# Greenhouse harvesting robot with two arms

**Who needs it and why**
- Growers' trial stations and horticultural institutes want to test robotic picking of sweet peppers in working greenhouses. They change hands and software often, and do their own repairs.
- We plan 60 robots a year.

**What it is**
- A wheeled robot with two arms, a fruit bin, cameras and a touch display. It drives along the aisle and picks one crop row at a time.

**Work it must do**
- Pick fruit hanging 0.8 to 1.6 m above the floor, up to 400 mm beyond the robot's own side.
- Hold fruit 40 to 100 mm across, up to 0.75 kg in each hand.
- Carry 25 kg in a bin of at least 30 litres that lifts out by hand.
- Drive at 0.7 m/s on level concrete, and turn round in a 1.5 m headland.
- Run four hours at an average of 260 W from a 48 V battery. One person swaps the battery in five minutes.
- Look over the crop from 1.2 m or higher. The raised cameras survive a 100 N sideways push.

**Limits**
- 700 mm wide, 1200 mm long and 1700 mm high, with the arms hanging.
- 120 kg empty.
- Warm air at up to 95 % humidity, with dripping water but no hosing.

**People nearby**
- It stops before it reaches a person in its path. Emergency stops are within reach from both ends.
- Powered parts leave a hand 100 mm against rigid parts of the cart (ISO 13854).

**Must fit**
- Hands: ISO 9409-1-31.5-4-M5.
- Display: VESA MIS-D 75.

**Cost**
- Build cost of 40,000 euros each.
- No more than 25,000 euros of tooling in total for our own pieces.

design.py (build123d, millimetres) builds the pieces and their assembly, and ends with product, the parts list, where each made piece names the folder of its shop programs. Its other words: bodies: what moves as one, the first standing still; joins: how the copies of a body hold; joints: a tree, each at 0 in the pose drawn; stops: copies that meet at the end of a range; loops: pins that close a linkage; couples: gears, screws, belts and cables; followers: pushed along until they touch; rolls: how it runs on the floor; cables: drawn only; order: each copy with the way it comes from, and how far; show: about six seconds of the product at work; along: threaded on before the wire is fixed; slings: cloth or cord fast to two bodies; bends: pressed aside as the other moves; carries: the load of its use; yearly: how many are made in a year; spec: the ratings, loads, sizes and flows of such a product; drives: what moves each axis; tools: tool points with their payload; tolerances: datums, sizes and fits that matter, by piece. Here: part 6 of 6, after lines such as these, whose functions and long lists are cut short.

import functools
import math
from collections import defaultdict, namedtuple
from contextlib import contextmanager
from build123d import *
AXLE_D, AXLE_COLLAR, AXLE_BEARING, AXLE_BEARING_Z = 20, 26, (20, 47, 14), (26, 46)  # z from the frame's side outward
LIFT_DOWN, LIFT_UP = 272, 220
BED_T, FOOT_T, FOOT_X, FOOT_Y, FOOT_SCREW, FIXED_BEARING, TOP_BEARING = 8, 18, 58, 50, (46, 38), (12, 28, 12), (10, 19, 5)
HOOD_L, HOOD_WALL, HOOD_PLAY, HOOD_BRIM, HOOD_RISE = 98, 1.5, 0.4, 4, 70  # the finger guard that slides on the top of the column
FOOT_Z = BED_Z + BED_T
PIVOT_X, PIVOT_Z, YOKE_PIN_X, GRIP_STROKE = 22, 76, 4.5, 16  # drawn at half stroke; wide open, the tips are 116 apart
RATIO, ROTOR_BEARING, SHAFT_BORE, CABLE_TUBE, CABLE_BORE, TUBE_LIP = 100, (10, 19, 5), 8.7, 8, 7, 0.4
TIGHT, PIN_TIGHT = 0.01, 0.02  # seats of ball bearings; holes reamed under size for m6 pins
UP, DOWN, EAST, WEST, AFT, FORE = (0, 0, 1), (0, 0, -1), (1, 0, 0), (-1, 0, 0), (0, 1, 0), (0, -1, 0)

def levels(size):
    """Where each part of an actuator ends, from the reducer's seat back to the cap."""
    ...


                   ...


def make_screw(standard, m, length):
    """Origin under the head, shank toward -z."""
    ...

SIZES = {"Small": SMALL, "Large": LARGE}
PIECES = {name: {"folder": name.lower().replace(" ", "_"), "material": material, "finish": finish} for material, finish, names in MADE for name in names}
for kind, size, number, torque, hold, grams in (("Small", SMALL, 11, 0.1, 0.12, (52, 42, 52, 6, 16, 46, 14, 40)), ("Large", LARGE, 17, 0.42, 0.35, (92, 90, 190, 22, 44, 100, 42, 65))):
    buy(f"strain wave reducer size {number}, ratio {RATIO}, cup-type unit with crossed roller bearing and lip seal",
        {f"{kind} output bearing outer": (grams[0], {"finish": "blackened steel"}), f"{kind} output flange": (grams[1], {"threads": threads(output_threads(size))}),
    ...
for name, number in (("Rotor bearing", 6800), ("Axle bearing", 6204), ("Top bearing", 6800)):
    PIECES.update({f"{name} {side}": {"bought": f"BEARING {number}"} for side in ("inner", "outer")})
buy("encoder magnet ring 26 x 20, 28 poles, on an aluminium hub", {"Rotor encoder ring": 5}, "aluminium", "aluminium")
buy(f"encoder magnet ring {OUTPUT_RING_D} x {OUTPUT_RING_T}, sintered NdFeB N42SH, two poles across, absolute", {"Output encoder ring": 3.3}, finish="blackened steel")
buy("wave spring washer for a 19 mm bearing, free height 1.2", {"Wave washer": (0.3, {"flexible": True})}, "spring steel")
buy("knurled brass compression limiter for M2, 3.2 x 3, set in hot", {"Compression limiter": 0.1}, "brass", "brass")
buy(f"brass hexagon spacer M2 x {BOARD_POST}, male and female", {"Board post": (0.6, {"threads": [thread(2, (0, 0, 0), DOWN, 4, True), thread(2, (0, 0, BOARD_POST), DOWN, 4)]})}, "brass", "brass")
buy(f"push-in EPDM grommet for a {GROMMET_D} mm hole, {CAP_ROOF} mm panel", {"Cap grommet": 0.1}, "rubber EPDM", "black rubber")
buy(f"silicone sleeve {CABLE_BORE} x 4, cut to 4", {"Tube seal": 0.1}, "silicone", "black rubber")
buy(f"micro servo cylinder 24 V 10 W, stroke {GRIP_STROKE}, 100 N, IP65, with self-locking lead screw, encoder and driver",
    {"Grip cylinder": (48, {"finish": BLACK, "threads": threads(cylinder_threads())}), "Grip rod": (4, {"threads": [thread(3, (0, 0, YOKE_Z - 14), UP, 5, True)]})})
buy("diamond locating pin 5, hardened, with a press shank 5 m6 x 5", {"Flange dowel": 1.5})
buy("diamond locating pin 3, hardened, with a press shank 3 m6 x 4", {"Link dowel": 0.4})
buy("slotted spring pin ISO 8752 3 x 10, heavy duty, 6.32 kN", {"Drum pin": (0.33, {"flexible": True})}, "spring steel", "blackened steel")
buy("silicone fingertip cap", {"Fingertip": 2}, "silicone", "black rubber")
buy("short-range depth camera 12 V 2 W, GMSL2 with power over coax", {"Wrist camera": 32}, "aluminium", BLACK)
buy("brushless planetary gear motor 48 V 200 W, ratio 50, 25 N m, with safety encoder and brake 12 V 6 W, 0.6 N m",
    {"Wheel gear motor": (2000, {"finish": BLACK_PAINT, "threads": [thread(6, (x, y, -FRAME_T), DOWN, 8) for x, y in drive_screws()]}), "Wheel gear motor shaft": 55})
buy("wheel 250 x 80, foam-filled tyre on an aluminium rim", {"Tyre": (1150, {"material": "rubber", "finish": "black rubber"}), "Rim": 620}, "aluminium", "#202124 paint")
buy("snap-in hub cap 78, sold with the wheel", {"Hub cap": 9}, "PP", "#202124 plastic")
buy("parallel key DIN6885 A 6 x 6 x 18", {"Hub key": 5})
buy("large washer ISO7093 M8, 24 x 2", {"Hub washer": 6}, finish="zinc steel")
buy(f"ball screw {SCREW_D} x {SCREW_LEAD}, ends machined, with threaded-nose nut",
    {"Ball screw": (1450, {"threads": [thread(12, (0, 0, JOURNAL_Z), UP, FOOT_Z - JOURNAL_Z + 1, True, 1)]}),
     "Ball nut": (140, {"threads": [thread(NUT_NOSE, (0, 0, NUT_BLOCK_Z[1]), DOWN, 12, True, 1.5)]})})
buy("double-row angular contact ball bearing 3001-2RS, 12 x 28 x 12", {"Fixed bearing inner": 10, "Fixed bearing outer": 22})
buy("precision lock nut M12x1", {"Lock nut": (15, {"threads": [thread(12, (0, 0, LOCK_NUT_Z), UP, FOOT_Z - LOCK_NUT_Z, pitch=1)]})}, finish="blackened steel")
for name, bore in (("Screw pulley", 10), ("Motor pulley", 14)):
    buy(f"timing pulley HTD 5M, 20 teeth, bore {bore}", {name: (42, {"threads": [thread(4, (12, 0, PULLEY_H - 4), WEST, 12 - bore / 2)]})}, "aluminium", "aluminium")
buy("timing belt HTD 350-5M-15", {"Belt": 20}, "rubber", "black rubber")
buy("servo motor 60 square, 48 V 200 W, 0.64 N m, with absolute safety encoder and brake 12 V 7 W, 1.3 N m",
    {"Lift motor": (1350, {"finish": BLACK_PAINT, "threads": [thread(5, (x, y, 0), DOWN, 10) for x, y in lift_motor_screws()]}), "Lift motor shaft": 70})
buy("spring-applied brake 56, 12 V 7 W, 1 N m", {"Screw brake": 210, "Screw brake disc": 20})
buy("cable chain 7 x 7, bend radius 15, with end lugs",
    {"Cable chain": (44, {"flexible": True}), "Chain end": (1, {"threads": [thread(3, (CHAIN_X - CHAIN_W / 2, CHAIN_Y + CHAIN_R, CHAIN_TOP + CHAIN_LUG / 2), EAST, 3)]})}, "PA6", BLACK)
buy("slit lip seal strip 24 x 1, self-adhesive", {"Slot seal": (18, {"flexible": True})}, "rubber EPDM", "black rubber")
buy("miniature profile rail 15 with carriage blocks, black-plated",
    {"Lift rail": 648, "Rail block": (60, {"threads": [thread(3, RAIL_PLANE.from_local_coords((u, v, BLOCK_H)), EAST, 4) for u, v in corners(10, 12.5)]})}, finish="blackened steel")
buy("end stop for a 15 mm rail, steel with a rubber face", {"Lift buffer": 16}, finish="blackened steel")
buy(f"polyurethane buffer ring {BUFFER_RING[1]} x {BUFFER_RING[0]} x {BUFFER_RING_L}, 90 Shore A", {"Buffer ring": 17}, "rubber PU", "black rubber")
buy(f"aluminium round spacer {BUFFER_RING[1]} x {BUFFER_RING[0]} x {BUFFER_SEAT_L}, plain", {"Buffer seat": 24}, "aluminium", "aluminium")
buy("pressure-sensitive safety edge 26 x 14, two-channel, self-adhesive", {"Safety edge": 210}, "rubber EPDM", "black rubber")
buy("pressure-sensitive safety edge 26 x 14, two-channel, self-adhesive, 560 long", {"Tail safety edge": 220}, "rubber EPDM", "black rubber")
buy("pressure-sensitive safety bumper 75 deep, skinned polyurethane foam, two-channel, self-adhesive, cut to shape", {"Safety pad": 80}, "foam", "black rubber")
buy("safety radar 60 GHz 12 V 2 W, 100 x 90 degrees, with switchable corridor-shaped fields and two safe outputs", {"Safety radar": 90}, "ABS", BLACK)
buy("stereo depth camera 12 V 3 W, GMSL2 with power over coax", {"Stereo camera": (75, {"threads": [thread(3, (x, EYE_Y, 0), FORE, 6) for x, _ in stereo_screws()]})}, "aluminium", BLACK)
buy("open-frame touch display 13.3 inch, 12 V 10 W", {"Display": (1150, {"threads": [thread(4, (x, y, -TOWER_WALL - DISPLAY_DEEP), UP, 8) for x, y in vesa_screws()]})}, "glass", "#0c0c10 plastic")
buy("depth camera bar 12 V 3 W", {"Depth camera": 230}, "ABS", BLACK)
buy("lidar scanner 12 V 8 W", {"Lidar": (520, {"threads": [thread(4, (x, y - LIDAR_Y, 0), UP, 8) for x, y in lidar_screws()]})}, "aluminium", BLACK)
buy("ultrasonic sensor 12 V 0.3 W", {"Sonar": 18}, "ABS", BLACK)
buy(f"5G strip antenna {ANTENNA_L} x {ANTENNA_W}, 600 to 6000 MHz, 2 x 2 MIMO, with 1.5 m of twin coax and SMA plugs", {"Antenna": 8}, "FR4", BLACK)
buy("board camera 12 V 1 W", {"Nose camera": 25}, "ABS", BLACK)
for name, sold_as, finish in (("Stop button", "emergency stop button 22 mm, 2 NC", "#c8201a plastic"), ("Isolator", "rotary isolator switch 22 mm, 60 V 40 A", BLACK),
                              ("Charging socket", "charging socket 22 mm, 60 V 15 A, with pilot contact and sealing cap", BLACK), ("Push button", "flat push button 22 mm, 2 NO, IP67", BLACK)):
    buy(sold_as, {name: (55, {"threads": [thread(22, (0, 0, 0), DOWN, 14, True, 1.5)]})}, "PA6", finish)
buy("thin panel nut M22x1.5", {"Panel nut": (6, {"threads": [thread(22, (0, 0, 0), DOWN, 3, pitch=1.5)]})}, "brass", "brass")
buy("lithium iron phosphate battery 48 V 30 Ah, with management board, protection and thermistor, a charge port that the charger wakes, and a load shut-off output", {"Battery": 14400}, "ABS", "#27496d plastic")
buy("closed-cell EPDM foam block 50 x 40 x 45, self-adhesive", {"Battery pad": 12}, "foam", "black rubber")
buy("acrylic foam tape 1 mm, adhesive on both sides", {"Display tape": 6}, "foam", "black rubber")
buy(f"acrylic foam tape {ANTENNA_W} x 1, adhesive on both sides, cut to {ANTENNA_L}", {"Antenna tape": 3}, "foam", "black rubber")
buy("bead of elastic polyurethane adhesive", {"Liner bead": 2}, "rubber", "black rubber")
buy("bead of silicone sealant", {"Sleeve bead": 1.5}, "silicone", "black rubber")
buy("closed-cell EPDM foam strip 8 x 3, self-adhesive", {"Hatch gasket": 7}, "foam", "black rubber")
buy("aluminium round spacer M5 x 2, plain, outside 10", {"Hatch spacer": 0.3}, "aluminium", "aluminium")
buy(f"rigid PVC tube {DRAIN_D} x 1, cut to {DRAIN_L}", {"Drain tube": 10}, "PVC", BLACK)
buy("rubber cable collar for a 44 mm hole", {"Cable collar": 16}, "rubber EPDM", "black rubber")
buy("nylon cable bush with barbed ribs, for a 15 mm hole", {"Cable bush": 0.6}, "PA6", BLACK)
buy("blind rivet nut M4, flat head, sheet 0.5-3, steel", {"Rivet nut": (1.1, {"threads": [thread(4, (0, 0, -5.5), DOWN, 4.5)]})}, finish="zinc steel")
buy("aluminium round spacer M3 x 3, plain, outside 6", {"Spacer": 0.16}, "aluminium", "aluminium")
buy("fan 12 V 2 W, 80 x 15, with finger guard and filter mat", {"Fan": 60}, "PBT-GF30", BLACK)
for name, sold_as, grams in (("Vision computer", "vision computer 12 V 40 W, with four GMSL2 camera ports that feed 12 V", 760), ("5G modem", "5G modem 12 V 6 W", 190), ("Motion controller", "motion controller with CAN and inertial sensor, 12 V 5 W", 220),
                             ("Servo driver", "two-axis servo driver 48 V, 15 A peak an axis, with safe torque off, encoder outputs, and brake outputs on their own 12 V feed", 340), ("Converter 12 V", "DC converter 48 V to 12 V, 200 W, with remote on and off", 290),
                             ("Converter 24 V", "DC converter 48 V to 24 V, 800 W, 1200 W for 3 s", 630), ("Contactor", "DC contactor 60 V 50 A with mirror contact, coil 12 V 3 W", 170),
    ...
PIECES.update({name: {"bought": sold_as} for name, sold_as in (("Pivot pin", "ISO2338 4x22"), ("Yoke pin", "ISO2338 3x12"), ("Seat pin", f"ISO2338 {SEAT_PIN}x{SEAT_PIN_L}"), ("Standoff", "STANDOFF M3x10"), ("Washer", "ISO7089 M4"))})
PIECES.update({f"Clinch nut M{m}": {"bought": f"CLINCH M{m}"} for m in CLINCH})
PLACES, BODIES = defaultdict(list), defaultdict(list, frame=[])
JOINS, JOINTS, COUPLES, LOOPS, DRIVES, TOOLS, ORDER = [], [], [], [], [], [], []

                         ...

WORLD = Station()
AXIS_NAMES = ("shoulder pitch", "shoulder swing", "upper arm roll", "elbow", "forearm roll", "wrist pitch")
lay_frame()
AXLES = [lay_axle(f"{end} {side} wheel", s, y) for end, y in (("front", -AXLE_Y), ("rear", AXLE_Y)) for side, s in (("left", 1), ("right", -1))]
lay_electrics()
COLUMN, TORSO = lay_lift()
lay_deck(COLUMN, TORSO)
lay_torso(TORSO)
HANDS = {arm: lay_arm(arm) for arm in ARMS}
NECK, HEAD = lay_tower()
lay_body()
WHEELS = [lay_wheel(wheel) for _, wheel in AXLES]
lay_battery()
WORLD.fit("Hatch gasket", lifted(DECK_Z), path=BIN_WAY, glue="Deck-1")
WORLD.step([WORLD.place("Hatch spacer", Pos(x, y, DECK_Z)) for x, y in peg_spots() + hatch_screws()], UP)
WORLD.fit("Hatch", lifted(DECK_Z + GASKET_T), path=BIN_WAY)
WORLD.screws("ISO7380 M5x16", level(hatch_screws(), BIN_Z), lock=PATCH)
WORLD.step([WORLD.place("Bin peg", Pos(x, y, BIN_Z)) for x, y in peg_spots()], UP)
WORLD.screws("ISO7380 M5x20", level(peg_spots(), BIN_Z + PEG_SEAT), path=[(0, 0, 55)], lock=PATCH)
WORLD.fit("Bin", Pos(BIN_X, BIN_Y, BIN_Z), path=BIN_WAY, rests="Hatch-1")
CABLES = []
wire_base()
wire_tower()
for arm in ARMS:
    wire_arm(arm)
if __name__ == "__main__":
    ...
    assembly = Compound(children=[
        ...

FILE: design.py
        *copies("Cap screw M4x20 with thread lock", make_screw("ISO4762", 4, 20)),  # Cap screw M4x20 with thread lock
        *copies("Cap screw M5x10 with thread lock", make_screw("ISO4762", 5, 10)),  # Cap screw M5x10 with thread lock
        *copies("Cap screw M5x35 with thread lock", make_screw("ISO4762", 5, 35)),  # Cap screw M5x35 with thread lock
        *copies("Cap screw M5x45 with thread lock", make_screw("ISO4762", 5, 45)),  # Cap screw M5x45 with thread lock
        *copies("Cap screw M6x14 with thread lock", make_screw("ISO4762", 6, 14)),  # Cap screw M6x14 with thread lock
        *copies("Cap screw M6x25 with thread lock", make_screw("ISO4762", 6, 25)),  # Cap screw M6x25 with thread lock
        *copies("Cap screw M8x16 with thread lock", make_screw("ISO4762", 8, 16)),  # Cap screw M8x16 with thread lock
        *copies("Set screw M4x5 with thread lock", make_screw("ISO4026", 4, 5)),  # Set screw M4x5 with thread lock
        *copies("Tapping screw 2.9x19", make_screw("TAPPING", 2.9, 19)),  # Tapping screw 2.9x19
    ])


def seats(*spots): return {"features": [{"at": [d / 2, 0, round(z, 2)], "size": band} for d, z, band in spots]}


TOLERANCES = {"Axle": seats((AXLE_D + TIGHT, AXLE_BEARING_Z[1], "js6")), "Column foot": seats((FIXED_BEARING[1] - TIGHT, FOOT_Z + 6, "JS6")),
              "Axle housing": seats(*[(AXLE_BEARING[1] - TIGHT, z + 7, "JS6") for z in AXLE_BEARING_Z])}
for kind, size in SIZES.items():
    z = levels(size)
    TOLERANCES[f"{kind} motor housing"] = seats((size.room, z.seat - 1.5, "JS6"), (ROTOR_BEARING[1] - TIGHT, z.front_bearing + 3.5, "JS6"))
    TOLERANCES[f"{kind} bearing plate"] = seats((plate_d(size), z.seat - 1.5, "js6"))
    TOLERANCES[f"{kind} rotor shaft"] = seats(*[(ROTOR_BEARING[0] + TIGHT, at + 2.5, "js6") for at in (z.front_bearing, z.rear_bearing)])

FRONT_PICK, REAR_PICK, OVER_BIN, OPEN, SHUT = (55, 20, -24, -50), (-30, 15, 30, 25), (-20, 25, -24, -110, 0, 10), -GRIP_STROKE / 2, -2


def arm_at(arm, *settings): return {f"{arm} {axis}": setting for axis, setting in zip((*AXIS_NAMES, "grip"), settings)}


product = {
    "name": "Greenhouse harvesting mobile robot with two arms",
    "yearly": 60,
    "pieces": PIECES,
    "bodies": dict(BODIES),
    "joins": JOINS,
    "joints": JOINTS,  # within their ranges the arms can reach the bin, the column and themselves: the controller keeps them off
    "stops": [{"joint": "lift", "at": -LIFT_DOWN, "between": ["Nut block-1", "Buffer ring-1"]}, {"joint": "lift", "at": LIFT_UP, "between": ["Ball nut-1", "Buffer ring-2"]},
              {"joint": "column hood", "at": 0, "between": ["Column hood-1", "Column cap-1"]}, {"joint": "column hood", "at": HOOD_RISE, "between": ["Column hood-1", "Lift buffer-1"]}],
    "followers": [{"joint": "column hood", "between": ["Column hood-1", "Torso cover-1"], "toward": -1}],
    "slings": [["Cable chain-1", "frame", "torso"]],
    "bends": [["Slot seal-1", "Nut block-1"]],
    "loops": LOOPS,
    "couples": COUPLES,
    "drives": DRIVES,
    "tools": TOOLS,
    "rolls": {"along": list(FORE), "wheels": WHEELS},
    "cables": CABLES,
    "order": ORDER,
    "tolerances": TOLERANCES,
    "carries": [{"on": ["Bin-1"], "newtons": 250}],
    "show": [
        {"move": {"roll": 300, "head pan": 50}, "seconds": 0.9},
        {"move": {**arm_at("front", 0, 0, 0, 0, 0, 30, OPEN), **arm_at("rear", 0, 0, 0, 0, 0, -40, OPEN), "lift": -120}, "seconds": 0.7},
        {"move": {**arm_at("front", *FRONT_PICK, 0, 0, OPEN), **arm_at("rear", *REAR_PICK, 0, 0, OPEN), "lift": 140}, "seconds": 1.4},
        {"move": {**arm_at("front", *FRONT_PICK, 0, 0, SHUT), **arm_at("rear", *REAR_PICK, 0, 0, SHUT)}, "seconds": 0.5},
        {"move": {**arm_at("front", *FRONT_PICK, 90, 0, SHUT), **arm_at("rear", *REAR_PICK, -90, 0, SHUT), "lift": 200}, "seconds": 0.7},
        {"move": {**arm_at("front", *OVER_BIN, SHUT), "head pan": -10, "lift": 160}, "seconds": 1.6},
        {"move": arm_at("front", *OVER_BIN, OPEN), "seconds": 0.5}],
    "spec": {"grams": 93400, "volts": 48, "watts": 260, "run_hours": 4, "mates": [["Wrist flange-1", "PCD 31.5"], ["Display-1", "VESA 75"]]},
}
